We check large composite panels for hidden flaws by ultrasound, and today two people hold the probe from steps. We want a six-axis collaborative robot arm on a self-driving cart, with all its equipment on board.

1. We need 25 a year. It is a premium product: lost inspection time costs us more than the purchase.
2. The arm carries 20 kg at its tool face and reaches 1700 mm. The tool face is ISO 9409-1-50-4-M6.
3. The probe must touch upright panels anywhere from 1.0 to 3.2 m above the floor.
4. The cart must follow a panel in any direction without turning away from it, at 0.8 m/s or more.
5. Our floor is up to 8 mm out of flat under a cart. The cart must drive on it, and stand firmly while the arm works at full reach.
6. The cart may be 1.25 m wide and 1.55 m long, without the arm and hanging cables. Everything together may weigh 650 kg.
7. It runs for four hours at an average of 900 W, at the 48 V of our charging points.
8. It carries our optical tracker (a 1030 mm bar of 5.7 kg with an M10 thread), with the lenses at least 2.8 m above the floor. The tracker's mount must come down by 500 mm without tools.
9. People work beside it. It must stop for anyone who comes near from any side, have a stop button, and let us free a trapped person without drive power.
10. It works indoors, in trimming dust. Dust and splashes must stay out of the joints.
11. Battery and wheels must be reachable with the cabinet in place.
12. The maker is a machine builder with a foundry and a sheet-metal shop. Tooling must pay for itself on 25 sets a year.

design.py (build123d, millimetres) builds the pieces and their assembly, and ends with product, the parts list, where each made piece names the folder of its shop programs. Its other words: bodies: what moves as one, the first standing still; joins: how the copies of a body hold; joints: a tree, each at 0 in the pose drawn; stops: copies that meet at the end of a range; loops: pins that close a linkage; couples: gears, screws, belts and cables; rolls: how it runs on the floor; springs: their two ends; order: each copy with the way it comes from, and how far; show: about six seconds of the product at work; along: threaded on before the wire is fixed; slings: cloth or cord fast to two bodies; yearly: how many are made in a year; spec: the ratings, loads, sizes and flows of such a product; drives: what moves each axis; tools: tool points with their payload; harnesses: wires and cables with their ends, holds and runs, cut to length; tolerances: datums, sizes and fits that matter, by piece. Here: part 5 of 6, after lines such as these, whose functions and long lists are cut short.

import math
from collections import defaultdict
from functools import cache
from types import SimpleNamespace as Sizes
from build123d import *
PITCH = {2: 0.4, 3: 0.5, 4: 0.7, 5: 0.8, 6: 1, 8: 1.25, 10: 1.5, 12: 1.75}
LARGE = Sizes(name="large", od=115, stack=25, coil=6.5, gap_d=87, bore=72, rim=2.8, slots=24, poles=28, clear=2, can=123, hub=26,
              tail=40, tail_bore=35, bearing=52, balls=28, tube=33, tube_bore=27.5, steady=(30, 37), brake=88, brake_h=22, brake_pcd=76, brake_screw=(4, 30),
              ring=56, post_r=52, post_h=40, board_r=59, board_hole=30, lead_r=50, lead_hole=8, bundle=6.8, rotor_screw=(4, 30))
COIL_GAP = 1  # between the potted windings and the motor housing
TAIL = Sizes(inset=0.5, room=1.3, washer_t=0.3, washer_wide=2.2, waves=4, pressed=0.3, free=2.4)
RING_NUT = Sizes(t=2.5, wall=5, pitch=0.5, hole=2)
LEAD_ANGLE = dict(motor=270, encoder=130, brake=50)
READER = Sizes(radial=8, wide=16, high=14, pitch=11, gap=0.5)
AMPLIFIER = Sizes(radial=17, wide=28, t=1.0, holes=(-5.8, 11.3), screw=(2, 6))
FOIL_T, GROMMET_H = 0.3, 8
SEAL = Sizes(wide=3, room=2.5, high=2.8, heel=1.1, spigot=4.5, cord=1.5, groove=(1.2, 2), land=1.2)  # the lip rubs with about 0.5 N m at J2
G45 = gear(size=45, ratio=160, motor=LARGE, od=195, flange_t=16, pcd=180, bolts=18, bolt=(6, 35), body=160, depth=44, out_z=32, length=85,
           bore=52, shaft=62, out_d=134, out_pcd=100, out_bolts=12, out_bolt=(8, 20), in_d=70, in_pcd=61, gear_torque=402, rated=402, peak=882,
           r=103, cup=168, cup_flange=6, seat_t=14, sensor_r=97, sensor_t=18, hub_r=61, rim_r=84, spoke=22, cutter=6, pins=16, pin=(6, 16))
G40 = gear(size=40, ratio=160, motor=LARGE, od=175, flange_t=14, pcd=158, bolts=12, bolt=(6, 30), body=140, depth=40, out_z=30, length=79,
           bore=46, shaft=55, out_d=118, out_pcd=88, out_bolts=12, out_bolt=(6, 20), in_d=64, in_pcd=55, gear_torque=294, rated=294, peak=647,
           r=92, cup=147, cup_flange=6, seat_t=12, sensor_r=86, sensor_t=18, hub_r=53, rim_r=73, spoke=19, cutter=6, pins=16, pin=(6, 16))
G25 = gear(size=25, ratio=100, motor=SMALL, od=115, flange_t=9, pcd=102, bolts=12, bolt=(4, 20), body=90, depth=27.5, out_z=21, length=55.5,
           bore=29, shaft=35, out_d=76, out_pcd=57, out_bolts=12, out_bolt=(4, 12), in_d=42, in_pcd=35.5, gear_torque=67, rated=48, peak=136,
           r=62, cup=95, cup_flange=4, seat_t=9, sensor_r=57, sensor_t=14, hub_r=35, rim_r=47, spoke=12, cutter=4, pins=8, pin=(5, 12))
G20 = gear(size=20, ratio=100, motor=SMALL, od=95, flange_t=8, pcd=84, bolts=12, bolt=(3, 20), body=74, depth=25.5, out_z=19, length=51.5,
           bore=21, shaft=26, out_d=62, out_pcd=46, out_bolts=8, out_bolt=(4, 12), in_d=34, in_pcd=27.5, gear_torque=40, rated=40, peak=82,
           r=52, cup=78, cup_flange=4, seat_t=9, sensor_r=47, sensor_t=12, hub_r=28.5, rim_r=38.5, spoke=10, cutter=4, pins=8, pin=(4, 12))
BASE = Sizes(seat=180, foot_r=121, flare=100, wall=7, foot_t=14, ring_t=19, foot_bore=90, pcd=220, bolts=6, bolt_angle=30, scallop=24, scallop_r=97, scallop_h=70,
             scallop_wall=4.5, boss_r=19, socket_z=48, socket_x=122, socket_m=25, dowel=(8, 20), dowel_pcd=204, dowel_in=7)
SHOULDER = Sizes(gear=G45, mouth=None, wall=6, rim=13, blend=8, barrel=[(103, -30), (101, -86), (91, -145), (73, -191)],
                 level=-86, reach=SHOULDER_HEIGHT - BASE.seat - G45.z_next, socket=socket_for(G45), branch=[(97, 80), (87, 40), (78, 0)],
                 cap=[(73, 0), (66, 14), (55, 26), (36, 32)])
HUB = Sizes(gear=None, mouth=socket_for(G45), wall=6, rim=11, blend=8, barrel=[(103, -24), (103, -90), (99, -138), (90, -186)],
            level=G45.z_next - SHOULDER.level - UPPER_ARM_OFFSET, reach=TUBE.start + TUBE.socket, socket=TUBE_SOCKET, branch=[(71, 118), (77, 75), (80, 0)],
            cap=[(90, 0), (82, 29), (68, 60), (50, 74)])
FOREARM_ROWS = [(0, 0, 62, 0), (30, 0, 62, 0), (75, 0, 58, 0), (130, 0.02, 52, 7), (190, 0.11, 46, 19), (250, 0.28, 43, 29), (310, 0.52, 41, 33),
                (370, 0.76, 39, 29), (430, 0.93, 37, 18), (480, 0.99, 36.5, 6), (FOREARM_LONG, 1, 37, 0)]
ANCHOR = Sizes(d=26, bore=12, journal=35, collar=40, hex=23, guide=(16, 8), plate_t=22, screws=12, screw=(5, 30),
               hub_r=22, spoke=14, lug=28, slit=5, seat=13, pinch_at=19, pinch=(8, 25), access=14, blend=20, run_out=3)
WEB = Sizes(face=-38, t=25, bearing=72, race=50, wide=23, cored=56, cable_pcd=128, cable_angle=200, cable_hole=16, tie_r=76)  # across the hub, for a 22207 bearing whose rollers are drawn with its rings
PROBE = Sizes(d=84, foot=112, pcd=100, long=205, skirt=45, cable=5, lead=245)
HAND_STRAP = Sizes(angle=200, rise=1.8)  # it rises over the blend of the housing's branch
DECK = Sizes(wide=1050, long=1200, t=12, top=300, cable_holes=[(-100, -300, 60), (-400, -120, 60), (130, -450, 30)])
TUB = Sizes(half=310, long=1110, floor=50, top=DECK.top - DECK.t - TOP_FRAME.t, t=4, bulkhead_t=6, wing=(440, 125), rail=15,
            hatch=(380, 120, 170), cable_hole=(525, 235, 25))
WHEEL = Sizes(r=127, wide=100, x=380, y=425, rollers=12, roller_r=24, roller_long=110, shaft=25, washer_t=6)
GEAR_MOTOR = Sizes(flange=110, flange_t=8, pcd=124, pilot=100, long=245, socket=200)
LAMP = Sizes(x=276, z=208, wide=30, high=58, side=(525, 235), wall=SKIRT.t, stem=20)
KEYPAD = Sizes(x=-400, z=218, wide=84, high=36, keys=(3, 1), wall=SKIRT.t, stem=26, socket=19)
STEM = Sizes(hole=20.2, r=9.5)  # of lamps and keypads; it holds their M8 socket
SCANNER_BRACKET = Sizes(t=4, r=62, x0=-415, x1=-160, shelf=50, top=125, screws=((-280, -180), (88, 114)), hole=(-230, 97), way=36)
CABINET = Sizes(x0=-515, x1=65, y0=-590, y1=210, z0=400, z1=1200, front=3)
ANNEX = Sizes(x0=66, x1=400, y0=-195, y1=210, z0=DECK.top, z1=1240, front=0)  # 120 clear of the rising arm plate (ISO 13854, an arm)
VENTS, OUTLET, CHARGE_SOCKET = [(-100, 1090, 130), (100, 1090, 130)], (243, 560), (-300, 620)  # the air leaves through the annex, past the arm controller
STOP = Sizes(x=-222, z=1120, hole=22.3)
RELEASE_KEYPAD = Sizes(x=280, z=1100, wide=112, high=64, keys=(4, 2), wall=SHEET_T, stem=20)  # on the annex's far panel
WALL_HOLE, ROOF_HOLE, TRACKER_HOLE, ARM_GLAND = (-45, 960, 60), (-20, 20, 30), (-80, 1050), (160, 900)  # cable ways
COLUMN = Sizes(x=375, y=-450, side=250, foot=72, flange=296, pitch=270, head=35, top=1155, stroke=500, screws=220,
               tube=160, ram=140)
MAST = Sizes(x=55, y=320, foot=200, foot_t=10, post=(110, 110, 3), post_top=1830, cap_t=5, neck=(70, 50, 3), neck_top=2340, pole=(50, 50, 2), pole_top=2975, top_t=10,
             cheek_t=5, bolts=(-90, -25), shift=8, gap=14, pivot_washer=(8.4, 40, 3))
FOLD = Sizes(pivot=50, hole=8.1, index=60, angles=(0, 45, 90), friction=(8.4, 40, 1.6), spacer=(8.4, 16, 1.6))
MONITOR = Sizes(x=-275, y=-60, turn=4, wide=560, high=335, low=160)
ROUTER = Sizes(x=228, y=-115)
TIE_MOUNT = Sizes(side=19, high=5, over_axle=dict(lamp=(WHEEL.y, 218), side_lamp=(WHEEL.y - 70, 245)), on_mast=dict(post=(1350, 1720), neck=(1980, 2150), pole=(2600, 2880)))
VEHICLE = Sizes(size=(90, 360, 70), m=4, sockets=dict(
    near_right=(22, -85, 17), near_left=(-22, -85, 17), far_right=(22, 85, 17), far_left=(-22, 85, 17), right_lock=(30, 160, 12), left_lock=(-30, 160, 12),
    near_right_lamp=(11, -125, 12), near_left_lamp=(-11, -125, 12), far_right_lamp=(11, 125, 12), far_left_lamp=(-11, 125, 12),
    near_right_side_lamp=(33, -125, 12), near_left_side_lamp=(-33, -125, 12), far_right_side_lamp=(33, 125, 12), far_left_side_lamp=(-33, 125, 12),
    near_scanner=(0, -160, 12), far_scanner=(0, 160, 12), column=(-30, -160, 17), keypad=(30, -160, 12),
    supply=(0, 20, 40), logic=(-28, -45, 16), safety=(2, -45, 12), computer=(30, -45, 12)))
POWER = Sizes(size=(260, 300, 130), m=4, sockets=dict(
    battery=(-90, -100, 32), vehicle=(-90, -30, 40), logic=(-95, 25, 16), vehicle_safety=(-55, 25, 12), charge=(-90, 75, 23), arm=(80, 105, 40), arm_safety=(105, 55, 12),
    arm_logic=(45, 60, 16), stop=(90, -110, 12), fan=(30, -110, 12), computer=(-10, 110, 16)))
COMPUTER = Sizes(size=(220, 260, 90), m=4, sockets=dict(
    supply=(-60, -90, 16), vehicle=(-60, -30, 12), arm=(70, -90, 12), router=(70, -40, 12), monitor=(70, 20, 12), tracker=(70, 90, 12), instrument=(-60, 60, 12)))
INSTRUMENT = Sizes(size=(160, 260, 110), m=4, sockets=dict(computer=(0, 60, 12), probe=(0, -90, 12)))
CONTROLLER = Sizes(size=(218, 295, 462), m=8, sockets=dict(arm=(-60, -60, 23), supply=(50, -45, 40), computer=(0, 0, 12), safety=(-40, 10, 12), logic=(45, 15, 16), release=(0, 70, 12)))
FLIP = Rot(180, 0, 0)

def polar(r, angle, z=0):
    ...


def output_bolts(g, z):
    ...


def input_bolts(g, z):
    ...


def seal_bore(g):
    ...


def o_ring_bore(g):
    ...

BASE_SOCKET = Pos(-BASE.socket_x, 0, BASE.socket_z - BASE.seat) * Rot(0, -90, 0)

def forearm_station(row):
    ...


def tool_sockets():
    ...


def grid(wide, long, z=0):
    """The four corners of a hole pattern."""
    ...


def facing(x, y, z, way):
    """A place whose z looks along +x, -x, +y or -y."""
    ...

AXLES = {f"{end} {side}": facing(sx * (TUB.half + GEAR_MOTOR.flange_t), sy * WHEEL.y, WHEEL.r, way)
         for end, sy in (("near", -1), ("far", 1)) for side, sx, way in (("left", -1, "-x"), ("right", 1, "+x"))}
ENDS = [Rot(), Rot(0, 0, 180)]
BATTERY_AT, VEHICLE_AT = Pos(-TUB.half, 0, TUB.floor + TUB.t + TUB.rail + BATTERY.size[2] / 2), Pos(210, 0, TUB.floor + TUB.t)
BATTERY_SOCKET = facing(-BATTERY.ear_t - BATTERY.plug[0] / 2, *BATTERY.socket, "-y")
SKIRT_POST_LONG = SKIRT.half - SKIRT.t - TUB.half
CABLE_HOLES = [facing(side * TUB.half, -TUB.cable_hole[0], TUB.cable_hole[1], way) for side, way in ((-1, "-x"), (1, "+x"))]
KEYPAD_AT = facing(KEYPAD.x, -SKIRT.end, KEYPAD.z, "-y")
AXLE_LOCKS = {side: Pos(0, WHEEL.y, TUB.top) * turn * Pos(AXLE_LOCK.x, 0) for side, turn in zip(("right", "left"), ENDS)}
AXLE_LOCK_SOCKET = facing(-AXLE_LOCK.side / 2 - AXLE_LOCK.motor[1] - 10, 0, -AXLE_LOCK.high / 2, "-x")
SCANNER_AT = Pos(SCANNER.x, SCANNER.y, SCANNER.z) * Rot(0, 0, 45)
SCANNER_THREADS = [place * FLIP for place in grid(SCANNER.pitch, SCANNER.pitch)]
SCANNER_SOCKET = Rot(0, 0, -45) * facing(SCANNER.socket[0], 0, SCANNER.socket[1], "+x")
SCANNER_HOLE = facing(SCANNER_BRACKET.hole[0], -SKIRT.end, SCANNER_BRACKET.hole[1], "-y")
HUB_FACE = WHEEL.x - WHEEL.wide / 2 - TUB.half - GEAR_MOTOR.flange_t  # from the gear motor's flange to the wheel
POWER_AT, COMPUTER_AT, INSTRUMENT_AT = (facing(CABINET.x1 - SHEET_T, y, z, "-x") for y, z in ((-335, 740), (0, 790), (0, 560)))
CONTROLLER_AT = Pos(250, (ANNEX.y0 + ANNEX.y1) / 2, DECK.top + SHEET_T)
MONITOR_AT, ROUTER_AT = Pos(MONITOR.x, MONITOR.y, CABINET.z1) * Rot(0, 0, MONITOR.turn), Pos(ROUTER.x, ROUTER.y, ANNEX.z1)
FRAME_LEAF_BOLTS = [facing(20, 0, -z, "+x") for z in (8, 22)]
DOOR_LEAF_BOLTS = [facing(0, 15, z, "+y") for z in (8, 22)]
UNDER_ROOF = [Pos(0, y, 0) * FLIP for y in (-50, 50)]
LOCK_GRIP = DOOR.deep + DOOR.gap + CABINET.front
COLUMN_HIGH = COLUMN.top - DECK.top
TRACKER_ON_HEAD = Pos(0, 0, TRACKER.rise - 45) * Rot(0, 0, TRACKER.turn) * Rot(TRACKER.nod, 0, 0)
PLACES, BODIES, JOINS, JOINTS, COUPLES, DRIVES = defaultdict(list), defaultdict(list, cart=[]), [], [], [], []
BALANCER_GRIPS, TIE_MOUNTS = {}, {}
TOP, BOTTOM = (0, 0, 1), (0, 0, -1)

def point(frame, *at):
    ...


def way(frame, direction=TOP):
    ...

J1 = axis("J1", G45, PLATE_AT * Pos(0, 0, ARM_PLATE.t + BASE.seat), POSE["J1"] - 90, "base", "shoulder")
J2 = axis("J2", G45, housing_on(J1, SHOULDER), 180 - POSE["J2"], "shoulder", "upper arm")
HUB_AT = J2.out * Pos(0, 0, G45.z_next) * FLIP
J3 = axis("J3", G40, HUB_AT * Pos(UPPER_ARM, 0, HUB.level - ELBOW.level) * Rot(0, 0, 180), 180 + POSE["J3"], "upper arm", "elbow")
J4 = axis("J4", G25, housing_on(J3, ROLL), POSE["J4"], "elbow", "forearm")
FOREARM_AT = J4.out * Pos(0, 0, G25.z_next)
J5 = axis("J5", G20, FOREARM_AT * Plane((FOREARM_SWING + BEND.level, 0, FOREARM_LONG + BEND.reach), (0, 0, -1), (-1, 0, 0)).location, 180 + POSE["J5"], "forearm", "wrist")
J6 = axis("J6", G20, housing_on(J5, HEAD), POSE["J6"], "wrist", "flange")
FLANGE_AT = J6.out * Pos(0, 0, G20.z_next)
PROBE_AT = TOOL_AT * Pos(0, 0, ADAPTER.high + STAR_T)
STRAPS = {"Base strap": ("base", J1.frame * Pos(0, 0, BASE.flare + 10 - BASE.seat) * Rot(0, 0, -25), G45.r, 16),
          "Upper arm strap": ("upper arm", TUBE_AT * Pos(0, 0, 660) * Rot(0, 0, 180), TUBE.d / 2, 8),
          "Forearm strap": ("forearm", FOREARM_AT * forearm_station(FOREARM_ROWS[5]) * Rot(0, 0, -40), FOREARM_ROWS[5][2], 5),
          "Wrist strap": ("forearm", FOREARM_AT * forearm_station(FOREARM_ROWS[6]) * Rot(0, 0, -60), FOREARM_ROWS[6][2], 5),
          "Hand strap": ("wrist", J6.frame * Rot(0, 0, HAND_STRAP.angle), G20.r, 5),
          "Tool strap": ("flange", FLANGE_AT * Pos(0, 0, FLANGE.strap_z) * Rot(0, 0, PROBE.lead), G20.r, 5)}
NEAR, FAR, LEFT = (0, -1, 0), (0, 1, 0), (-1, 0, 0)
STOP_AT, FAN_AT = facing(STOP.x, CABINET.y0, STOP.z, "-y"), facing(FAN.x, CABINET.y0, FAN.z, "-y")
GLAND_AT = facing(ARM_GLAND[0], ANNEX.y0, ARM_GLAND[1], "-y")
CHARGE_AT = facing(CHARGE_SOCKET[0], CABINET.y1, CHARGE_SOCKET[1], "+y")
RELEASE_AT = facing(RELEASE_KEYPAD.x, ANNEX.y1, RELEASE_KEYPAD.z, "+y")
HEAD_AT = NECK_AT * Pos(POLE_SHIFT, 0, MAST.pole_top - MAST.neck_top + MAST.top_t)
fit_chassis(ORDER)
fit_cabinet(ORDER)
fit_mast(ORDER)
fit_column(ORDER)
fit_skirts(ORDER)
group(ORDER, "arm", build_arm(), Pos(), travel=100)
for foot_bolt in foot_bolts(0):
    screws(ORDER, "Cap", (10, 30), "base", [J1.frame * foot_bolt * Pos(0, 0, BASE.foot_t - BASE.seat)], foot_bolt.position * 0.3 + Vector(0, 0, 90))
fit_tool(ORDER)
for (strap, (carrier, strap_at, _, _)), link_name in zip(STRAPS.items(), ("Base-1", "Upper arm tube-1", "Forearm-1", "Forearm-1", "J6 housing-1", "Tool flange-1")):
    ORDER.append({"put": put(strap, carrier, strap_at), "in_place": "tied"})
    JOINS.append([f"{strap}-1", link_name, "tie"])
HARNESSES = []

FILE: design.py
FREE_LENGTHS = {
    "J1 motor": [105], "J1 brake": [60], "J1 encoder": [60], "J1 gauges": [17, 20, 24, 27], "J2 motor": [105], "J2 brake": [60], "J2 encoder": [60],
    "J2 gauges": [17, 20, 24, 27], "J3 motor": [105], "J3 brake": [60], "J3 encoder": [60], "J3 gauges": [17, 20, 24, 27], "J4 motor": [85], "J4 brake": [60],
    "J4 encoder": [50], "J4 gauges": [17, 20, 24, 27], "J5 motor": [85], "J5 brake": [60], "J5 encoder": [50], "J5 gauges": [17, 20, 24, 27], "J6 motor": [85],
    "J6 brake": [60], "J6 encoder": [50], "J6 gauges": [17, 20, 24, 27], "Base inlet": [190], "J2 chain": [135, 140, 565, 190, 580, 245, 205],
    "J1 chain": [75, 70, 205, 50, 140], "J3 chain": [75, 70, 180, 50, 125], "J4 chain": [50, 45, 150, 45, 705], "J5 chain": [50, 45, 140, 45, 105],
    "J6 chain": [50, 45, 140, 45, 85], "Instrument": [245], "Tracker": [750, 372, 272, 172, 474, 282, 360], "Probe": [1045, 1030, 1880, 1060, 72, 740, 520, 133],
    "Monitor": [820], "J2 torque lead": [75], "Tool socket 1": [29], "Tool socket 2": [45], "Near left wheel": [600], "Near right wheel": [475],
    "Far left wheel": [575], "Far right wheel": [475], "Right axle lock": [340], "Left axle lock": [505], "Near left lamp": [745], "Near right lamp": [455],
    "Near left side lamp": [850], "Near right side lamp": [640], "Far right lamp": [340, 175], "Far left lamp": [710, 180],
    "Far left side lamp": [670, 345], "Far right side lamp": [270, 340], "Keypad": [855],
    "Near scanner": [875, 64], "Far scanner": [665, 64], "Column": [725], "Arm logic": [975], "Release keypad": [435],
    "Battery": [1070], "Vehicle supply": [1095], "Vehicle logic": [950],
    "Vehicle safety": [1030], "Vehicle network": [1170], "Arm supply": [840], "Arm safety": [720], "Arm network": [555], "Router": [710], "Charging": [635],
    "Computer supply": [205], "Stop button": [380], "Fan": [210], "Arm cable": [210, 1030],
}
CHAIN = {size: [*["+48V"] * wires, "+24V", "CANH", *["GND"] * wires, "VBRAKE", "CANL"] for size, wires in (("large", 4), ("small", 2))}
FUSED = ["+48V_A", "+48V_B", "+48V_C", "+48V_D"]
CHAIN_OUT = CHAIN | {"large": FUSED + CHAIN["large"][len(FUSED):]}
PHASES = {"large": "UVWUVW", "small": "UVW"}  # a large motor has two leads and two Mega-Fit contacts of 20 A to a phase
TOOL_BUS, BRAKE_NETS = ["+24V", "GND", "CANH", "CANL"], ["VBRAKE_FUSED", "BRAKE"]
TOOL_NETS = [[f"IN{k + 1}", f"OUT{k + 1}", f"OUT{k + 2}", f"OUT{k + 3}", f"+24V_{side}", f"IN{k + 3}", f"IN{k + 2}", "GND"] for k, side in ((0, "A"), (3, "B"))]
# CANH is twisted with CANL, TORQUE with its GND, and TEMP with +3V3, each at a lay of 20 mm; the pairs have no jacket, so that they bear the joints' twist.
BUS_WIRE, TORQUE_WIRE = "AWG26 PTFE flex twisted", "AWG28 PTFE flex twisted"
CHAIN_PIN = {"large": {"amps": 8}, "small": {"amps": 5}}  # Mini-Fit Plus HCS and Micro-Fit 3.0 on AWG18, with all ways loaded
ENCODER_NETS, TORQUE_NETS = ["+3V3", "GND", "SCK", "MISO", "CS_MOTOR", "CS_OUTPUT"], ["+3V3", "GND", "TORQUE", "TEMP"]
BRIDGE_NETS = ["+3V3", "BRIDGE_P", "BRIDGE_N", "GND"]
COLOURS = defaultdict(lambda: "white", {"+48V": "red", "+24V": "orange", "+3V3": "red", "GND": "black", "CANH": "yellow", "CANL": "green", "U": "brown", "V": "black",
                                        "W": "grey", "VBRAKE": "violet", "SCK": "yellow", "MISO": "green", "CS_MOTOR": "blue", "TEMP": "blue"})
# The middles of the sockets on the driver boards.
SOCKETS = dict(large=Sizes(chain_out=(-41.5, -2), motor=(0, 44), encoder=(-26, -38), brake=(29, -38), torque=(-38, -22)),
               small=Sizes(chain_out=(-23.5, 3.5), motor=(0, 26.5), encoder=(-12, -23), brake=(13, -23), torque=(-21, -12)))


def harness(name, ends, runs, holds=None, after=None, braided=(), **content):
    """Each stretch of a run takes the next of the harness's free lengths; braided names the last stops of the runs that are sleeved."""
    lengths = iter(FREE_LENGTHS.get(name, []))
    runs = [[entry for stop in run[:-1] for entry in ([stop, next(lengths, 0)] if isinstance(stop, str) else [list(stop)])] + run[-1:] for run in runs]
    runs = [{"via": run, "cover": "braid"} if run[-1] in braided else run for run in runs]
    HARNESSES.append({"name": name, "ends": ends, "holds": holds or {}, "runs": runs, **({"after": after} if after else {}), **content})


def lead(copy, place, **more):
    return {"on": copy, "by": "lead", "at": point(place, 0, 0, 0), "out": way(place), "row": way(place, (0, 1, 0)), **more}


def grip(copy, place):
    return {"by": copy, "at": point(place, 0, 0, 0), "along": way(place)}


def tie(name, across):
    copy, place = TIE_MOUNTS[name]
    return {"tie": copy, "at": point(place, 0, 0, TIE_MOUNT.high + across / 2), "along": way(place, (0, 1, 0))}


def straight(nets, a, b, size, amps):
    return [[net, f"{a}.{pin}", f"{b}.{pin}", f"{size} {COLOURS[net]}", amps] for pin, net in enumerate(nets, 1)]


def chain_wires(a, b, nets_a, nets_b, amps):
    """One wire for each pin of the second plug."""
    free, wires = list(enumerate(nets_a, 1)), []
    for pin, net in enumerate(nets_b, 1):
        source = next(entry for entry in free if entry[1].startswith(net))
        free.remove(source)
        light = {"+24V": 2.3, "VBRAKE": 1.2}.get(net) if "+48V" in nets_b else 2
        size, load = (BUS_WIRE, 0.1) if "CAN" in net else ("AWG24 PTFE flex", light) if light else ("AWG18 PTFE flex", amps / nets_b.count("+48V"))
        wires.append([net if net == source[1] else f"{source[1]}>{net}", f"{a}.{source[0]}", f"{b}.{pin}", f"{size} {COLOURS[net]}", round(load, 1)])
    return wires


def over_board(j, *points):
    return [point(j.frame * Pos(0, 0, j.gear.z_board) * FLIP, *p) for p in points]


def wire_drive(j):
    """Motor, brake and encoder leads come up through their notches in the board."""
    g, m, large = j.gear, j.gear.motor, j.gear.motor is LARGE
    sources = dict(motor=(j.windings, Pos(m.lead_r, 0, g.z_wall + COIL_GAP) * FLIP, "J3", PHASES[m.name], *(("AWG16 PTFE", 8, 37) if large else ("AWG20 PTFE", 5.1, 24))),
                   brake=(j.brake, Pos(m.brake / 2, 0, g.z_brake + 4) * Rot(0, 135, 0), "J5", BRAKE_NETS, "AWG26 PTFE", 0.25, 16),
                   encoder=(j.reader, Pos(m.ring / 2 + READER.gap + READER.radial, 0, g.z_brake - 7) * Rot(0, 90, 0), "J4", ENCODER_NETS, "AWG28 PTFE", 0.1, 17))
    for kind, (copy, root, ref, nets, size, amps, high) in sources.items():
        notch, socket_at = Vector(polar(m.board_r - 1.5, -LEAD_ANGLE[kind])), Vector(getattr(SOCKETS[m.name], kind))
        path = over_board(j, notch + (0, 0, -2), notch + (0, 0, high - 9), (notch + socket_at) / 2 + (0, 0, high))
        plug = {"board": j.board, "ref": ref, "fitted_in_place": True}
        harness(f"{j.name} {kind}", {"unit": lead(copy, j.frame * Rot(0, 0, LEAD_ANGLE[kind]) * root), "plug": plug},
                [["unit", *path, "plug"]], after=f"@{j.name} board", wires=straight(nets, "unit", "plug", size, amps))


def wire_gauges(j):
    """The bridge's four leads are soldered to the amplifier's pads."""
    root = j.out * Pos(AMPLIFIER.wide / 2 + 1.5, j.gear.motor.tube / 2, j.gear.z_sensor + FOIL_T) * Rot(0, 0, 180)
    pads = {f"pad {k}": {"board": j.amplifier, "ref": f"TP{k}"} for k in range(1, 5)}
    harness(f"{j.name} gauges", {"foil": lead(j.foil, root), **pads}, [["foil", pad] for pad in pads], after=j.amplifier,
            wires=[[net, f"foil.{k}", f"pad {k}.1", f"AWG32 PTFE {COLOURS[net]}", 0.004] for k, net in enumerate(BRIDGE_NETS, 1)])


def chain_in(j):
    """The plug on a drive's board, and the way to it round the board's edge."""
    path = [(69, -2, -22), (63, -4, 0), (57, -6, 25), (48, -4, 36)] if j.gear.motor is LARGE else [(41, -7, -18), (35, -15, -1), (28, -16, 12), (26, -13, 27), (25, -6, 31)]
    return {"board": j.board, "ref": "J1", "fitted_in_place": True, "after": f"@{j.name} board", **CHAIN_PIN[j.gear.motor.name]}, over_board(j, *path)


def wire_through(j, ends, onward, wires):
    """From a board through the hollow drive to the torque amplifier and on."""
    g, sockets = j.gear, SOCKETS[j.gear.motor.name]
    face, high = j.out * Pos(0, 0, g.z_sensor), 33 if g.motor is LARGE else 28
    ends |= {"out": {"board": j.board, "ref": "J2", "fitted_in_place": True, "keyed": "by length", **CHAIN_PIN[g.motor.name]}, "torque": {"board": j.board, "ref": "J6", "fitted_in_place": True},
             "amplifier": {"board": j.amplifier, "ref": "J1"}}
    holds = {"board": grip(j.board_grommet, j.frame * Pos(0, 0, g.z_board - 2.5)), "sensor": grip(j.grommet, face * Pos(0, 0, -2.5))}
    runs = [["out", *over_board(j, Vector(sockets.chain_out) / 2 + (0, 0, high)), "board"], ["torque", *over_board(j, Vector(sockets.torque) / 2 + (0, 0, high - 7)), "board"],
            ["board", "sensor"], ["sensor", point(face, 0, g.motor.tube / 4 + 8, 14), "amplifier"], *(["sensor", *run] for run in onward)]
    harness(f"{j.name} chain", ends, runs, holds, j.grommet, braided=["in"] if j is J4 else [], wires=wires + straight(TORQUE_NETS, "torque", "amplifier", TORQUE_WIRE, 0.05))


def in_hub(*points):
    return [point(HUB_AT, *p) for p in points]


def wire_shoulder():
    """J2's wires go through the anchor shaft, over the crank, and up the conduit inside the spring.
    The amplifier's lead is plugged before the hub goes on, and ends in a plug pair in the web's hole, under the hub's cap."""
    pair = HUB_AT * Rot(0, 0, WEB.cable_angle) * Pos(WEB.cable_pcd / 2 - WEB.cable_hole / 4, 0, WEB.face - WEB.t + 7)
    inline = {"on": "Upper arm hub-1", "by": "PicoBlade 4", "at": point(pair, 0, 0, 0), "row": way(pair, (0, 1, 0))}
    harness("J2 torque lead", {"amplifier": {"board": J2.amplifier, "ref": "J1"}, "plug": inline | {"out": way(pair), "mates": "J2 chain.amplifier", "after": "Crank pin-1"}},
            [["amplifier", *in_hub((-22, -36, -31), (-46, -27, -30)), "plug"]],
            after=J2.amplifier, wires=straight(TORQUE_NETS, "amplifier", "plug", TORQUE_WIRE, 0.05))
    plug, path = chain_in(J3)
    ends = {"out": {"board": J2.board, "ref": "J2", "fitted_in_place": True, "keyed": "by length", **CHAIN_PIN["large"]}, "torque": {"board": J2.board, "ref": "J6", "fitted_in_place": True},
            "amplifier": inline | {"out": way(pair, BOTTOM), "mates": "J2 torque lead.plug"}, "in": plug}
    holds = {name: grip(copy, place * Pos(0, 0, -2.5)) for name, (copy, place) in BALANCER_GRIPS.items()}
    rear, over, sockets = -SHOULDER.barrel[-1][1] + G45.z_board + ANCHOR.plate_t, HUB.level - 45, SOCKETS["large"]
    mouth = (HUB_AT.inverse() * BALANCER_GRIPS["foot"][1]).position
    runs = [["out", *over_board(J2, (*sockets.chain_out, rear - 12), (-34, 0, rear + 14), (-16, 0, rear + 24)), "shaft"],
            ["torque", *over_board(J2, (-38, -14, rear - 12), (-30, -8, rear + 12), (-14, -4, rear + 20)), "shaft"],
            ["shaft", *in_hub((0, 0, HUB.level), (-6, 6, over), (-35, 35, over - 8), (-48, 62, HUB.level - 15), (-28, WEB.tie_r, -76)), "hub"],
            ["hub", *in_hub((35, WEB.tie_r - 6, -80), (75, 52, mouth.Z), (mouth.X - 40, mouth.Y + 10, mouth.Z - 2)), "foot"], ["foot", "head"], ["head", *path, "in"],
            ["hub", *in_hub((-40, 68, -66), (-70, 38, -80), (-76, 10, -104), (-68, -13, -110)), "amplifier"]]
    harness("J2 chain", ends, runs, holds | {"hub": tie("hub", LARGE.bundle)}, "Crank pin-1", braided=["foot", "in"],
            wires=chain_wires("out", "in", CHAIN_OUT["large"], CHAIN["large"], 18) + straight(TORQUE_NETS, "torque", "amplifier", TORQUE_WIRE, 0.05))


def wire_arm():
    for j in (J1, J2, J3, J4, J5, J6):
        wire_drive(j)
        wire_gauges(j)
    harness("Base inlet", {"socket": lead("Base socket-1", J1.frame * BASE_SOCKET * Pos(0, 0, -16) * FLIP), "in": {"board": J1.board, "ref": "J1", "fitted_in_place": True, **CHAIN_PIN["large"]}},
            [["socket", *over_board(J1, (-80, 5, 8), (-55, 22, 30), (0, 24, 42), (30, 10, 42)), "in"]], after="@J1 board", wires=chain_wires("socket", "in", CHAIN["large"], CHAIN["large"], 20))
    wire_shoulder()
    for j, beyond, amps in ((J1, J2, 20), (J3, J4, 7), (J4, J5, 5), (J5, J6, 3.5)):
        plug, path = chain_in(beyond)
        hollow = [point(FOREARM_AT * forearm_station(row), 0, 0, 0) for row in FOREARM_ROWS[2::2]] if j is J4 else []
        wire_through(j, {"in": plug}, [[*hollow, *path[j is J3:], "in"]], chain_wires("out", "in", CHAIN_OUT[j.gear.motor.name], CHAIN[beyond.gear.motor.name], amps))
    loop = [point(FLANGE_AT, *p) for p in ((10, 6, 23), (15, 24, 22), (25, 31, 22), (31, 19, 23))]
    wire_through(J6, {"tool": {"board": "Tool board-1", "ref": "J1"}}, [[*loop, "tool"]], chain_wires("out", "tool", CHAIN_OUT["small"], TOOL_BUS, 2))
    for k, (place, nets) in enumerate(zip(tool_sockets(), TOOL_NETS), 1):
        ends = {"socket": lead(f"Tool socket-{k}", FLANGE_AT * place * Pos(0, 0, -9) * FLIP),
                "plug": {"board": "Tool board-1", "ref": f"J{k + 1}", "fitted_in_place": True, "keyed": "by length"}}
        harness(f"Tool socket {k}", ends, [["socket", "plug"]], after="Tool board-1", wires=straight(nets, "socket", "plug", "AWG26 PTFE", 1))


UNITS = {"Vehicle controller-1": (VEHICLE, VEHICLE_AT), "Power unit-1": (POWER, POWER_AT), "Computer-1": (COMPUTER, COMPUTER_AT),
         "Ultrasonic instrument-1": (INSTRUMENT, INSTRUMENT_AT), "Arm controller-1": (CONTROLLER, CONTROLLER_AT)}
SIGNAL, TORSION, DATA, DRIVE = ("4x0.5 cable", 5), ("screened robot cable, torsion rated", PROBE.cable), ("screened data cable", 5), ("4x1.5 flex cable", 8)
SAFETY, SERVO = ("8x0.25 cable", 6), ("9x0.25 screened flex cable, hybrid", 10)
# Cores as net, colour and amps. CANH is twisted with CANL; each drive has a bus port of its own.
SERVO_CORES = [("+24V", "orange", 0.5), ("CANH", "yellow", 0.1), ("CANL", "green", 0.1), ("STO_A", "grey", 0.02), ("STO_B", "pink", 0.02)]
WHEEL_CORES = [("+48V", "red 2.5 mm2", 12), ("GND", "black 2.5 mm2", 12), *SERVO_CORES, ("RELEASE", "violet", 0.5), ("RELEASE_RETURN", "blue", 0.5)]
COLUMN_CORES = [("+48V", "red 2.5 mm2", 6), ("GND", "black 2.5 mm2", 6), *SERVO_CORES, ("DOWN_A", "violet", 0.02), ("DOWN_B", "blue", 0.02)]
EIGHT_COLOURS = ("white", "brown", "green", "yellow", "grey", "pink", "blue", "red")
SAFETY_CORES = list(zip(("STOP_A", "STOP_B", "GUARD_A", "GUARD_B", "STOWED_A", "STOWED_B", "GND", "RESET"), EIGHT_COLOURS, [0.1] * 8))
LOCK_CORES = list(zip(("MOTOR_A", "MOTOR_B", "BEARS_A", "BEARS_B", "UP_A", "UP_B", "GND", "+24V"), EIGHT_COLOURS, [0.7] * 2 + [0.02] * 6))


def port(piece, name):
    unit, at = UNITS[f"{piece}-1"]
    x, y, d = unit.sockets[name]
    eight = any(word in name for word in ("safety", "scanner", "lock"))
    kinds = {12: "M12 8" if eight else "M12 4", 16: "M12 power", 17: "M17 9", 23: "M23", 32: "lead", 40: "M40"}
    return {"on": f"{piece}-1", "by": kinds[d], "at": point(at, x, y, unit.size[2] + 10), "out": way(at), "keyed": "by label"}


def cordset(name, kind, load, a, b, *via, holds=None, after=None):
    """load is the cable's amps, or its cores from pin 1 on."""
    load = {"cores": [[net, str(pin), str(pin), colour, amps] for pin, (net, colour, amps) in enumerate(load, 1)]} if isinstance(load, list) else {"amps": load}
    harness(name, {"a": a, "b": b}, [["a", *via, "b"]], holds, after, cables=[{"kind": kind[0], "d": kind[1], "from": "a", "to": "b", **load}])

def wire_chassis():
    box, x, high = "Vehicle controller", VEHICLE_AT.position.X, TUB.top - 40
    for name, axle in AXLES.items():
        side, end = (math.copysign(1, v) for v in tuple(axle.position)[:2])
        root, plug = Pos(axle.position.X - side * GEAR_MOTOR.socket, axle.position.Y, WHEEL.r + 43), port(box, name.replace(" ", "_"))
        via = [(plug["at"][0], end * 190, high + 10 + 5 * side)] + [(60, end * 310, high + 10)] * (side < 0)
        cordset(f"{name.capitalize()} wheel", SERVO, WHEEL_CORES, plug, lead(f"Wheel gear motor-{list(AXLES).index(name) + 1}", root), *via, after=f"{box}-1")
    for k, (side, place) in enumerate(AXLE_LOCKS.items(), 1):
        plug, socket = port(box, f"{side}_lock"), place * AXLE_LOCK_SOCKET
        cordset(f"{side.capitalize()} axle lock", SAFETY, LOCK_CORES, plug, lead(f"Axle lock-{k}", socket, by="M12 8", exit=list(NEAR), row=list(TOP)),
                (plug["at"][0] - 25, 215, 225), (point(socket, 0, 0, 25)[0], 320, socket.position.Z), after=f"{box}-1")
    for k, place in enumerate(lamp * Pos(0, 0, -LAMP.stem) * FLIP for lamp in PLACES["Lamp"]):
        side, end = (math.copysign(1, v) for v in tuple(place.position)[:2])
        outside, (y, z, _) = abs(place.position.X) > TUB.half, TUB.cable_hole
        name = f"{'near' if end < 0 else 'far'}_{'left' if side < 0 else 'right'}{'_side' * outside}_lamp"
        last = [(side * (TUB.half - 70), end * (y - 10), z), (side * TUB.half, end * y, z)] if outside else [(place.position.X - 40 * side, end * 420, LAMP.z)]
        plug, holds = port(box, name), {"wall": tie(name, SIGNAL[1])} if name in TIE_MOUNTS else {}
        if holds:
            last = ["wall", (side * (TUB.half - 35), y - 25, z), last[-1]] if outside else ["wall", (side * (TUB.half - 70), y - 45, z + 15)]
        cordset(name.replace("_", " ").capitalize(), SIGNAL, 0.05, plug, lead(f"Lamp-{k + 1}", place, by="M8 4"), (plug["at"][0] + 15 * side, end * 230, LAMP.z), *last, holds=holds, after=f"{box}-1")
    for k, (name, end) in enumerate(zip(("near", "far"), ENDS), 1):
        hole = end * SCANNER_HOLE
        inside = [point(end, SCANNER_BRACKET.hole[0] + dx, y, z) for dx, y, z in ((60, -450, 215), (40, -520, 185), (15, -518, 125))]
        cordset(f"{name.capitalize()} scanner", SAFETY, 0.3, port(box, f"{name}_scanner"), lead(f"Safety scanner-{k}", end * SCANNER_AT * SCANNER_SOCKET, by="M12 8"),
                *inside, point(hole, 0, 0, 0), "shelf", holds={"shelf": tie(f"Scanner bracket-{k}", SAFETY[1])}, after=f"@{name.capitalize()} skirt scanner")
    cordset("Keypad", SIGNAL, 0.05, port(box, "keypad"), lead("Keypad-1", KEYPAD_AT * facing(0, STEM.r, -KEYPAD.socket, "+y"), by="M8 4", exit=[1, 0, 0], after="Skirt post-1"),
            (x, -270, high), (-200, -530, high), point(CABLE_HOLES[0], 0, -5, 0), after=f"{box}-1")
    (hx, hy, _), (bx, by, _), (cx, cy, _) = DECK.cable_holes
    cordset("Column", SERVO, COLUMN_CORES, port(box, "column"), lead("Lifting column-1", facing(COLUMN.x - COLUMN.side / 2, cy, DECK.top + 50, "-x")),
            (x - 40, -260, 215), (cx, cy + 50, 220), (cx, cy, DECK.top), after="Lifting column-1")
    cordset("Battery", ("2x25 flex cable", 20), 63, lead("Battery-1", BATTERY_AT * BATTERY_SOCKET, by="SB175", fitted_in_place=True), port("Power unit", "battery"),
            (bx + 25, by + 30, 150), (bx, by, DECK.top), (bx, by, CABINET.z0 + 20), (-360, -330, 610), after="Computer-1")

    def riser(dx, dy):
        return [(hx + dx, hy + dy, z + 10) for z in (DECK.top, CABINET.z0)]

    cordset("Vehicle supply", ("2x16 flex cable", 17), 50, port(box, "supply") | {"exit": [-0.8, -0.6, 0]}, port("Power unit", "vehicle"), (120, -110, 175), (100, -260, 150), (hx + 60, hy - 8, 160),
            *riser(-9, -8), (-240, hy - 50, 590), after="Computer-1")
    cordset("Vehicle logic", DRIVE, 6, port(box, "logic"), port("Power unit", "logic"), (140, -110, 235), (105, -255, 215), (hx + 70, hy - 8, 210),
            *riser(12, -8), (-180, hy - 8, 590), after="Computer-1")
    cordset("Vehicle safety", SAFETY, SAFETY_CORES, port(box, "safety"), port("Power unit", "vehicle_safety"), (150, -100, 255), (100, -245, 255), (hx + 50, hy + 22, 245),
            *riser(-6, 14), (-210, hy + 8, 620), after="Computer-1")
    cordset("Vehicle network", DATA, 0.1, port(box, "computer"), port("Computer", "vehicle"), (x + 10, -110, 268), (110, -270, 268), (hx + 60, hy + 14, 255),
            *riser(10, 10), (-170, -130, 640), after="Computer-1")


def wire_cabinet():
    (wy, wz, _), (rx, ry, _), c = WALL_HOLE, ROOF_HOLE, CABINET

    def wall(shift, lift=0):
        return [(c.x1 - 50, wy + shift, wz + lift), (c.x1 + 40, wy + shift, wz + lift)]

    cordset("Arm supply", ("2x10 flex cable", 14), 32, port("Power unit", "arm"), port("Arm controller", "supply"), (-240, -180, 880), (-150, -70, 950), *wall(-12), (270, -45, 955), after="Router-1")
    cordset("Arm logic", DRIVE, 5, port("Power unit", "arm_logic"), port("Arm controller", "logic"), (-215, -255, 850), (-170, -120, 975), *wall(-10, 17), (265, -10, 965), after="Router-1")
    cordset("Release keypad", SIGNAL, 0.05, port("Arm controller", "release"), lead("Release keypad-1", RELEASE_AT * Pos(0, 0, -RELEASE_KEYPAD.stem) * FLIP, by="M8 4"),
            (300, 60, 930), (RELEASE_KEYPAD.x + 20, 30, RELEASE_KEYPAD.z - 30), after="Router-1")
    cordset("Arm safety", SAFETY, SAFETY_CORES, port("Power unit", "arm_safety"), port("Arm controller", "safety"), (-165, -230, 920), *wall(2, 15), (185, -5, 915), after="Router-1")
    cordset("Arm network", DATA, 0.1, port("Computer", "arm"), port("Arm controller", "computer"), (-115, -70, 915), *wall(8, -12), (225, -15, 890), after="Router-1")
    cordset("Router", DATA, 0.3, port("Computer", "router"), lead("Router-1", ROUTER_AT * FLIP), (-130, -35, 925), *wall(14, 4), (ROUTER.x, ROUTER.y + 10, 1100), after="Router-1")
    cordset("Charging", ("2x4 flex cable", 10), 20, port("Power unit", "charge"), lead("Charge socket-1", CHARGE_AT * Pos(0, 0, -22) * FLIP),
            (-270, -220, 600), (CHARGE_SOCKET[0], 0, 520), after="Router-1")
    cordset("Computer supply", DRIVE, 7, port("Power unit", "computer"), port("Computer", "supply"), (-160, -165, 725), after="Router-1")
    cordset("Instrument", DATA, 0.6, port("Computer", "instrument"), port("Ultrasonic instrument", "computer"), (-150, 60, 645), after="Router-1")
    cordset("Stop button", SIGNAL, 0.1, port("Power unit", "stop"), lead("Emergency stop button-1", STOP_AT * Pos(0, 0, -54) * FLIP), (-165, -455, 900), (STOP.x, -460, 1060), after="Router-1")
    cordset("Fan", SIGNAL, 0.7, port("Power unit", "fan"), lead("Filter fan-1", FAN_AT * Pos(-50, -50, -95) * FLIP), (-210, -425, 775), after="Router-1")
    cordset("Monitor", DATA, 1, port("Computer", "monitor") | {"by": "USB-C"}, lead("Monitor-1", MONITOR_AT * facing(-15, 90, MONITOR.low + 70, "+x")),
            (-120, 20, 930), (rx, ry, c.z1 - 50), (rx, ry, c.z1 + 40), (-150, 30, c.z1 + 190), after="Router-1")
    (tx, tz), back = TRACKER_HOLE, HEAD_AT * TRACKER_ON_HEAD * facing(0, 75, 62, "+y")
    ties = {name: tie(name, DATA[1]) for name in TIE_MOUNTS if name.split()[0] in TIE_MOUNT.on_mast}
    cordset("Tracker", DATA, 0.6, port("Computer", "tracker"), lead("Optical tracker-1", back), (-125, 100, 950), (tx, c.y1 - 40, tz), (tx, c.y1 + 20, tz),
            (-20, MAST.y + 75, 1170), "post foot", "post top", (MAST.x, MAST.y + 63, MAST.post_top + 5), "neck foot", "neck top",
            *((MAST.x + x, MAST.y + y, MAST.neck_top + z) for x, y, z in ((-10, 50, -100), (-25, 88, 35), (-10, 50, 170))), "pole foot", "pole top", point(back, 0, 70, 70), holds=ties)
    gx, gz = ARM_GLAND
    cordset("Arm cable", ("hybrid robot cable, flex", 12), 20, port("Arm controller", "arm") | {"fitted_in_place": True},
            {"on": "Base socket-1", "by": "M23", "at": point(J1.frame * BASE_SOCKET, 0, 0, 18), "out": way(J1.frame * BASE_SOCKET), "exit": [0, 0, -1], "after": "Tool dowel-1"},
            (gx + 20, ANNEX.y0 + 85, gz + 15), "gland", (gx, ANNEX.y0 - 120, gz - 70), (gx, ANNEX.y0 - 225, gz - 210), (gx + 20, ANNEX.y0 - 325, gz - 70), (gx + 30, COLUMN.y - 20, 1100),
            holds={"gland": grip("Cable gland-1", GLAND_AT * Pos(0, 0, 10))}, after="@Annex panel")


def wire_probe():
    """The probe's cable is strapped to the outside of the arm, with a loop at the shoulder, the elbow and the wrist."""
    # The loops are let out far enough for whole turns of J1, J4, J5 and J6
    (rx, ry, _), roof = ROOF_HOLE, CABINET.z1
    holds = {name: grip(f"{name}-1", place * Pos(r + 6, 0, 0)) for name, (_, place, r, _) in STRAPS.items()} | {"roof": tie("roof", PROBE.cable)}
    cordset("Probe", TORSION, 0.1, port("Ultrasonic instrument", "probe"), lead("Probe head-1", PROBE_AT * Rot(0, 0, PROBE.lead) * facing(28, 0, 60, "+x")),
            (-230, -70, 660), (-190, -10, 1000), (rx, ry - 6, roof - 50), (rx, ry - 10, roof + 40), "roof",
            (110, -400, 1225), (250, -570, 1225), (430, -580, 1200), "Base strap",
            (520, -460, 1370), (705, -250, 1400), (830, -130, 1530), (755, -330, 1770), (610, -620, 1880), (500, -810, 1940), "Upper arm strap",
            (640, -940, 2130), (720, -960, 2200), (850, -900, 2205), (1000, -900, 2130), (1015, -990, 1975), "Forearm strap", "Wrist strap",
            (1175, -1140, 1835), (1215, -1040, 1790), (1290, -950, 1730), (1260, -980, 1650), (1210, -1080, 1610), point(J6.frame, *polar(64, HAND_STRAP.angle, -60)), "Hand strap",
            *(point(J6.frame, *polar(r, angle, z)) for r, angle, z in ((80, 205, 50), (160, 225, 55), (210, 245, 10), (165, 255, -35), (80, 250, -10))), "Tool strap", point(PROBE_AT, *polar(70, PROBE.lead, 25)), holds=holds)


wire_arm()
wire_chassis()
wire_cabinet()
wire_probe()


# ================================================================ pieces
A356, AL6061, AL7075, S235, DC01 = "aluminium A356", "aluminium 6061-T6", "aluminium 7075-T6", "mild steel S235", "steel DC01"
SLATE, WHITE, GREY, BLACK, BLACKENED, ANODISED = "#41586c paint", "#e4e9ec paint", "#8f9aa0 paint", "#1c2226 paint", "blackened steel", "black anodised aluminium"
SLATE_RUBBER = "#41586c rubber"
WHEEL_DRIVE = "servo gear motor 48 V 500 W, planetary 32 to 1, with brake, encoder and CAN driver with safe torque off"
LIFT = "lifting column 48 V 250 W, 2500 N, stroke 500, with ball screw, brake, encoder, limit switches and CAN driver with safe torque off"
AXLE_JACK = "self-locking worm screw jack with gear motor 24 V 15 W, stroke 16, pushes 1000 N, holds 10 kN, with contact and limit switches"
CRANK_BEARING = "spherical roller bearing 22207, 35 x 72 x 23, 85 kN static"
NEEDLE_BEARING = "sealed needle roller bearing NA4904-2RS, 20 x 37 x 18, 17 kN dynamic, 20 kN static"
PISTON_BEARING = "maintenance-free spherical plain bearing GE20-C, 20 x 35 x 16, 31 kN dynamic"
SCREW_STANDARDS = dict(Cap="ISO4762", Sunk="ISO10642", Button="ISO7380", Set="ISO4026")


def made(folder, material, finish, threads=()):
    return {"folder": folder, "material": material, "finish": finish} | ({"threads": threads} if threads else {})


def bought(name, material, finish, grams, threads=()):
    return {"bought": name, "material": material, "finish": finish, "grams": grams, "threads": list(threads)}


def tapped(places, m, depth, pitch=None, male=False):
    return [{"male": male, "d": m, "pitch": pitch or PITCH[m], "from": point(place, 0, 0, 0), "to": point(place, 0, 0, -depth)} for place in places]


def stud(m, pitch, long):
    return tapped([Pos()], m, long, pitch, male=True)


def reducer_name(g):
    return f"strain wave reducer, hollow unit {g.size}, {g.ratio} to 1, {g.gear_torque} N m, bore {g.bore}"


def output_threads(g):
    return tapped(output_bolts(g, g.out_z), g.out_bolt[0], 1.5 * g.out_bolt[0])


def input_threads(g):
    return tapped(input_bolts(g, g.z_input), g.motor.rotor_screw[0], 4.5)


def rotor_thread(g):
    return tapped([Pos(0, 0, g.z_ring + 1)], g.motor.tail, RING_NUT.t + 1, RING_NUT.pitch, male=True)


def tube_thread(g):
    return tapped([Pos(0, 0, g.z_out_ring + 1)], g.motor.steady[0], RING_NUT.t + 1, RING_NUT.pitch, male=True)


def ring_nut(thread):
    return made(f"ring_nut_{thread}", "stainless steel 303", "stainless steel", tapped([FLIP], thread, RING_NUT.t, RING_NUT.pitch))


def lip_seal(g):
    return bought(f"low-friction face lip seal, bore {seal_bore(g):g}, PTFE-coated lip", "rubber FKM", "black rubber", round(seal_bore(g) / 40, 1))


def wave_washer(m):
    name = f"wave washer for a {m.bearing} mm bearing bore, {TAIL.washer_wide} x {TAIL.washer_t}, free height {TAIL.free}"
    return bought(name, "spring steel", BLACKENED, round(m.bearing / 65, 1)) | {"flexible": True}


PIECES = {
    "Chassis tub": made("chassis_tub", S235, BLACK),
    "Bulkhead": made("bulkhead", S235, BLACK),
    "Top frame": made("top_frame", S235, BLACK),
    "Wheel pad": made("wheel_pad", S235, BLACK),
    "Battery rail": made("battery_rail", S235, BLACK),
    "Near skirt": made("near_skirt", DC01, BLACK),
    "Far skirt": made("far_skirt", DC01, BLACK),
    "Deck": made("deck", AL6061, "aluminium"),
    "Wheel gear motor": bought(WHEEL_DRIVE, "aluminium", BLACK, 5200),
    "Wheel shaft": bought(WHEEL_DRIVE, "steel", "steel", 700, tapped([Pos(0, 0, HUB_FACE + 59)], 10, 24)),
    "Mecanum wheel left": bought("heavy mecanum wheel 254 x 100, left hand, 375 kg, polyurethane rollers", "polyurethane on steel", "dark grey plastic", 9000),
    "Mecanum wheel right": bought("heavy mecanum wheel 254 x 100, right hand, 375 kg, polyurethane rollers", "polyurethane on steel", "dark grey plastic", 9000),
    "Hub washer": bought("shaft end washer 10.5 x 40 x 6", "steel", "zinc steel", 55),
    "Tub grommet": bought("snap-in grommet for a 25 mm hole in 4 mm plate", "rubber EPDM", "black rubber", 6),
    "Plinth sleeve": made("plinth_sleeve", S235, "zinc steel"),
    "Neck sleeve": made("neck_sleeve", S235, "zinc steel"),
    "Pole sleeve": made("pole_sleeve", S235, "zinc steel"),
    "Stop sleeve": made("stop_sleeve", S235, "zinc steel"),
    "Clinch nut M4": {"bought": "CLINCH M4"},
    "Clinch nut M6": {"bought": "CLINCH M6"},
    "Deck grommet 60": bought("open grommet for a 60 mm hole in 12 mm plate", "rubber EPDM", "black rubber", 12),
    "Deck grommet 30": bought("open grommet for a 30 mm hole in 12 mm plate", "rubber EPDM", "black rubber", 5),
    "Skirt post": bought("male-female hexagon spacer M6, 13 across flats, 137 long, thread lock", "steel", "zinc steel", 155, stud(6, 1, 10) + tapped([Pos(0, 0, SKIRT_POST_LONG)], 6, 14)),
    "Keypad": bought("clip-in CAN keypad 24 V 1 W with M8 socket: start, reset, brake release", "PA6", "dark grey plastic", 60),
    "Outlet filter": bought("outlet filter 255 x 255, clip-in", "ABS", "#d5d9da plastic", 500),
    "Charge socket": bought("touch-proof charge socket 60 V 20 A, M22 x 1", "PA6", "black plastic", 30, stud(22, 1, 22)),
    "Door seal": bought("self-adhesive foam tape 9 x 3", "EPDM foam", "black rubber", 12),
    "Door strap": bought("door check strap, polyester webbing 20 x 1.5, with two eyelets", "fabric webbing", "black rubber", 25),
    "Strap nut": {"bought": "ISO4032 M6"},
    "Neck plug": bought("ribbed plug for a 70 x 50 x 3 tube", "LDPE", "black plastic", 12),
    "Guard spacer": bought("spacer 4.3 x 12 x 13", "aluminium", "aluminium", 3.5),
    "Battery": bought("LiFePO4 battery 48 V 100 Ah with 100 A BMS, thermistors and 63 A fuse, 19 inch rack case", "steel case", "dark grey paint", 44000),
    "Vehicle controller": bought("vehicle safety controller 48 V 50 A with separate 24 V logic supply, safe torque off and fused outputs", "aluminium", "aluminium", 2200),
    "Safety scanner": bought("safety laser scanner 24 V 7 W, 275 degrees, with M12 socket", "aluminium", BLACK, 1150, tapped(SCANNER_THREADS, 6, 12)),
    "Lamp": bought("clip-in LED marker lamp, red, 24 V 1 W, with M8 socket", "PC", "#ff3b30 plastic", 25),
    "Plinth end rail": made("plinth_end_rail", S235, BLACK),
    "Plinth side rail": made("plinth_side_rail", S235, BLACK),
    "Cabinet shell": made("cabinet_shell", DC01, WHITE),
    "Cabinet end frame": made("cabinet_end_frame", DC01, WHITE),
    "Cabinet near panel": made("cabinet_near_panel", DC01, WHITE),
    "Cabinet far panel": made("cabinet_far_panel", DC01, WHITE),
    "Annex shell": made("annex_shell", DC01, WHITE),
    "Annex end frame": made("annex_end_frame", DC01, WHITE),
    "Annex near panel": made("annex_near_panel", DC01, WHITE),
    "Annex far panel": made("annex_far_panel", DC01, WHITE),
    "Door frame": made("door_frame", DC01, WHITE),
    "Door": made("door", DC01, WHITE),
    "Hinge frame leaf": bought("cabinet hinge, 180 degrees", "zinc", BLACK, 130, tapped(FRAME_LEAF_BOLTS, 5, 11)),
    "Hinge door leaf": bought("cabinet hinge, 180 degrees", "zinc", BLACK, 80, tapped(DOOR_LEAF_BOLTS, 5, 10)),
    "Lock case": bought("quarter-turn cabinet lock M22 x 1", "zinc", BLACK, 60, stud(22, 1, 30)),
    "Lock plug": bought("quarter-turn cabinet lock M22 x 1", "zinc", "zinc steel", 45, tapped([Pos(0, 0, -LOCK_GRIP - 3.5) * FLIP], 6, 14)),
    "Lock cam": bought("cam 45 for a quarter-turn lock, 8 mm square", "steel", "zinc steel", 28),
    "Cable guard": made("cable_guard", DC01, WHITE),
    "Filter fan": bought("filter fan 255 x 255, 24 V 15 W, clip-in", "ABS", "#d5d9da plastic", 1200),
    "Emergency stop button": bought("emergency stop button 22 mm, one-piece body, 40 mm head, 2 NC", "PA6", "#d8261c plastic", 45, stud(22, 1, 14)),
    "Stop button plate": bought("yellow legend plate for a 22 mm stop button", "PC", "#e3cf3a plastic", 3),
    "Panel nut": bought("panel nut M22 x 1", "PA6", "black plastic", 2, tapped([FLIP], 22, 5, 1)),
    "Cable gland": bought("split cable gland M32 x 1.5 for a 12 mm cable", "PA6", "black plastic", 30, stud(32, 1.5, 11)),
    "Gland nut": bought("gland lock nut M32 x 1.5", "PA6", "black plastic", 6, tapped([FLIP], 32, 7, 1.5)),
    "Edge grommet 60": bought("open grommet for a 60 mm hole", "rubber EPDM", "black rubber", 10),
    "Edge grommet 30": bought("open grommet for a 30 mm hole", "rubber EPDM", "black rubber", 5),
    "Power unit": bought("DC distribution unit 48 V 63 A: battery lead, main switch, fuses, safety relay with off-delay, two contactors, 24 V converter", "steel case", "light grey paint", 5500),
    "Computer": bought("industrial computer 24 V 90 W with powered Ethernet ports", "aluminium", "dark grey paint", 4000),
    "Ultrasonic instrument": bought("ultrasonic instrument, powered by Ethernet, 25 W", "aluminium", "aluminium", 3000),
    "Arm controller": bought("DC robot controller 22 to 60 V with separate logic supply, safety inputs and outputs, safe brake output, electronic breaker and brake chopper, 462 x 218 x 295", "steel case", "dark grey paint", 12000),
    "Monitor": bought("24 inch monitor with stand, 20 W", "ABS", "#6f7778 plastic", 3600),
    "Monitor stand": bought("24 inch monitor with stand, 20 W", "aluminium", "aluminium", 1800, tapped(UNDER_ROOF, 5, 10)),
    "Keyboard": bought("cordless keyboard", "ABS", "black plastic", 500),
    "Remote control": bought("cordless remote control for the cart", "ABS", "black plastic", 250),
    "Router": bought("wireless router, powered by Ethernet, 10 W", "ABS", "white plastic", 450, tapped(UNDER_ROOF, 5, 10)),
    "Mast foot": made("mast_foot", S235, BLACK),
    "Mast post": made("mast_post", S235, BLACK),
    "Mast post cap": made("mast_post_cap", S235, BLACK),
    "Mast neck": made("mast_neck", S235, BLACK),
    "Mast cheek": made("mast_cheek", S235, BLACK),
    "Mast pole": made("mast_pole", S235, BLACK),
    "Mast top plate": made("mast_top_plate", S235, BLACK),
    "Nut M8": {"bought": "ISO4032 M8"},
    "Pivot washer": bought("large washer {} x {} x {}".format(*MAST.pivot_washer), "steel", "zinc steel", 28),
    "Cheek washer": {"bought": "ISO7089 M8"},
    "Friction washer": bought("friction lining washer {} x {} x {}".format(*FOLD.friction), "bakelite", "black plastic", 3),
    "Lock pin": bought("ball lock pin 8 x 70, button head, 28 kN double shear", "stainless steel", "stainless steel", 60),
    "Head stud": {"bought": "ISO4026 M10x25"},
    "Tilt head": bought("geared pan and tilt head, 10 kg, M10 mounts", "aluminium", "aluminium", 1200, tapped([FLIP], 10, 16) + tapped([TRACKER_ON_HEAD * FLIP], 10, 12, male=True)),
    "Optical tracker": bought("two-camera optical tracker, 1030 long, 25 W", "carbon fibre", "#1d2226 plastic", 5700, tapped([FLIP], 10, 14)),
    "Spare coil": bought("trigger lead 4 mm, 1.5 m, stowed in a coil", "rubber CR", "#596066 rubber", 30),
    "Lifting column": bought(LIFT, "aluminium", "#c9cdcd paint", 21000),
    "Lifting column ram": bought(LIFT, "aluminium", "#c9cdcd paint", 11000, tapped(grid(COLUMN.screws, COLUMN.screws, COLUMN_HIGH), 10, 22)),
    "Bellows": bought("square bellows 250, coated fabric, with a zip", "fabric", "#15191c rubber", 900),
    "Arm plate": made("arm_plate", AL6061, "aluminium"),
    "Base dowel": {"bought": "ISO2338 {}x{}".format(*BASE.dowel)},
    "Hanger back": made("hanger_back", DC01, GREY),
    "Hanger saddle": made("hanger_saddle", DC01, GREY),
    "Hanger front": made("hanger_front", DC01, GREY),
    "Cable coil": bought("charging lead 18 mm, 6 m, stowed in a coil", "rubber CR", "#1b2024 rubber", 2400),
    "Base": made("base", A356, WHITE),
    "Shoulder housing": made("shoulder_housing", A356, SLATE),
    "Shoulder cap": made("shoulder_cap", "PA12", SLATE),
    "Shoulder gasket": made("shoulder_gasket", "rubber NBR", "black rubber"),
    "Upper arm hub": made("upper_arm_hub", A356, SLATE),
    "Hub cap": made("hub_cap", "PA12", SLATE),
    "Hub gasket": made("hub_gasket", "rubber NBR", "#aab3b8 rubber"),
    "Elbow housing": made("elbow_housing", A356, SLATE),
    "Elbow cap": made("elbow_cap", "PA12", SLATE),
    "Elbow gasket": made("elbow_gasket", "rubber NBR", "black rubber"),
    "J4 housing": made("j4_housing", A356, SLATE),
    "J4 cap": made("j4_cap", "PA12", SLATE),
    "J4 gasket": made("j4_gasket", "rubber NBR", "black rubber"),
    "J5 housing": made("j5_housing", A356, SLATE),
    "J5 cap": made("j5_cap", "PA12", SLATE),
    "J5 gasket": made("j5_gasket", "rubber NBR", "black rubber"),
    "J6 housing": made("j6_housing", A356, SLATE),
    "J6 cap": made("j6_cap", "PA12", SLATE),
    "J6 gasket": made("j6_gasket", "rubber NBR", "black rubber"),
    "Upper arm tube": made("upper_arm_tube", AL6061, WHITE),
    "Forearm": made("forearm", A356, SLATE),
    "Tool flange": made("tool_flange", AL6061, "aluminium"),
    "Base socket": bought("M23 hybrid panel socket, M25 x 1.5 thread", "brass", "nickel", 60, stud(BASE.socket_m, 1.5, 16)),
    "Tool socket": bought("M8 panel socket, 8 pins, with leads", "brass", "nickel", 5, stud(8, 1, 9)),
    "Reducer housing 45": bought(reducer_name(G45), "alloy steel", "grey steel", 6800),
    "Reducer output 45": bought(reducer_name(G45), "bearing steel", "bright steel", 2000, output_threads(G45)),
    "Wave generator 45": bought(reducer_name(G45), "alloy steel", "bright steel", 860, input_threads(G45)),
    "Motor housing 45": made("motor_housing_45", AL6061, "aluminium"),
    "Rotor shaft 45": made("rotor_shaft_45", "stainless steel 303", "stainless steel", rotor_thread(G45)),
    "Torque sensor 45": made("torque_sensor_45", AL7075, "aluminium"),
    "Cable tube 45": made("cable_tube_45", AL6061, "aluminium", tube_thread(G45)),
    "Seal ring 45": made("seal_ring_45", AL6061, "aluminium"),
    "O-ring 45": {"bought": f"ORING {o_ring_bore(G45):g}x{SEAL.cord}"},
    "Lip seal 45": lip_seal(G45),
    "Strain gauge foil 45": bought("strain gauge full bridge 1 kohm on polyimide, size 45", "polyimide", "#c98a2b plastic", 1),
    "Reducer housing 40": bought(reducer_name(G40), "alloy steel", "grey steel", 5236),
    "Reducer output 40": bought(reducer_name(G40), "bearing steel", "bright steel", 1540, output_threads(G40)),
    "Wave generator 40": bought(reducer_name(G40), "alloy steel", "bright steel", 660, input_threads(G40)),
    "Motor housing 40": made("motor_housing_40", AL6061, "aluminium"),
    "Rotor shaft 40": made("rotor_shaft_40", "stainless steel 303", "stainless steel", rotor_thread(G40)),
    "Torque sensor 40": made("torque_sensor_40", AL7075, "aluminium"),
    "Cable tube 40": made("cable_tube_40", AL6061, "aluminium", tube_thread(G40)),
    "Seal ring 40": made("seal_ring_40", AL6061, "aluminium"),
    "O-ring 40": {"bought": f"ORING {o_ring_bore(G40):g}x{SEAL.cord}"},
    "Lip seal 40": lip_seal(G40),
    "Strain gauge foil 40": bought("strain gauge full bridge 1 kohm on polyimide, size 40", "polyimide", "#c98a2b plastic", 1),
    "Reducer housing 25": bought(reducer_name(G25), "alloy steel", "grey steel", 1428),
    "Reducer output 25": bought(reducer_name(G25), "bearing steel", "bright steel", 420, output_threads(G25)),
    "Wave generator 25": bought(reducer_name(G25), "alloy steel", "bright steel", 200, input_threads(G25)),
    "Motor housing 25": made("motor_housing_25", AL6061, "aluminium"),
    "Rotor shaft 25": made("rotor_shaft_25", "stainless steel 303", "stainless steel", rotor_thread(G25)),
    "Torque sensor 25": made("torque_sensor_25", AL7075, "aluminium"),
    "Cable tube 25": made("cable_tube_25", AL6061, "aluminium", tube_thread(G25)),
    "Seal ring 25": made("seal_ring_25", AL6061, "aluminium"),
    "O-ring 25": {"bought": f"ORING {o_ring_bore(G25):g}x{SEAL.cord}"},
    "Lip seal 25": lip_seal(G25),
    "Strain gauge foil 25": bought("strain gauge full bridge 1 kohm on polyimide, size 25", "polyimide", "#c98a2b plastic", 1),
    "Reducer housing 20": bought(reducer_name(G20), "alloy steel", "grey steel", 938),
    "Reducer output 20": bought(reducer_name(G20), "bearing steel", "bright steel", 276, output_threads(G20)),
    "Wave generator 20": bought(reducer_name(G20), "alloy steel", "bright steel", 120, input_threads(G20)),
    "Motor housing 20": made("motor_housing_20", AL6061, "aluminium"),
    "Rotor shaft 20": made("rotor_shaft_20", "stainless steel 303", "stainless steel", rotor_thread(G20)),
    "Torque sensor 20": made("torque_sensor_20", AL7075, "aluminium"),
    "Cable tube 20": made("cable_tube_20", AL6061, "aluminium", tube_thread(G20)),
    "Seal ring 20": made("seal_ring_20", AL6061, "aluminium"),
    "O-ring 20": {"bought": f"ORING {o_ring_bore(G20):g}x{SEAL.cord}"},
    "Lip seal 20": lip_seal(G20),
    "Strain gauge foil 20": bought("strain gauge full bridge 1 kohm on polyimide, size 20", "polyimide", "#c98a2b plastic", 1),
    "Motor stator large": bought("frameless torque motor 115 x 25, bore 72, 4.3 N m, 48 V, 2700 rpm", "laminated silicon steel", "steel", 549),
    "Motor windings large": bought("frameless torque motor 115 x 25, bore 72, 4.3 N m, 48 V, 2700 rpm", "copper, potted", "copper", 370),
    "Motor rotor large": bought("frameless torque motor 115 x 25, bore 72, 4.3 N m, 48 V, 2700 rpm", "steel ring with neodymium magnets", "nickel", 367),
    "Tail bearing inner ring large": bought("thin section bearing 40 x 52 x 7, radial, 3.4 kN", "bearing steel", "ground steel", 13.3),
    "Tail bearing outer ring large": bought("thin section bearing 40 x 52 x 7, radial, 3.4 kN", "bearing steel", "ground steel", 15.1),
    "Tail bearing balls large": bought("thin section bearing 40 x 52 x 7, radial, 3.4 kN", "steel balls in a brass cage", "brass", 3.5),
    "Wave washer large": wave_washer(LARGE),
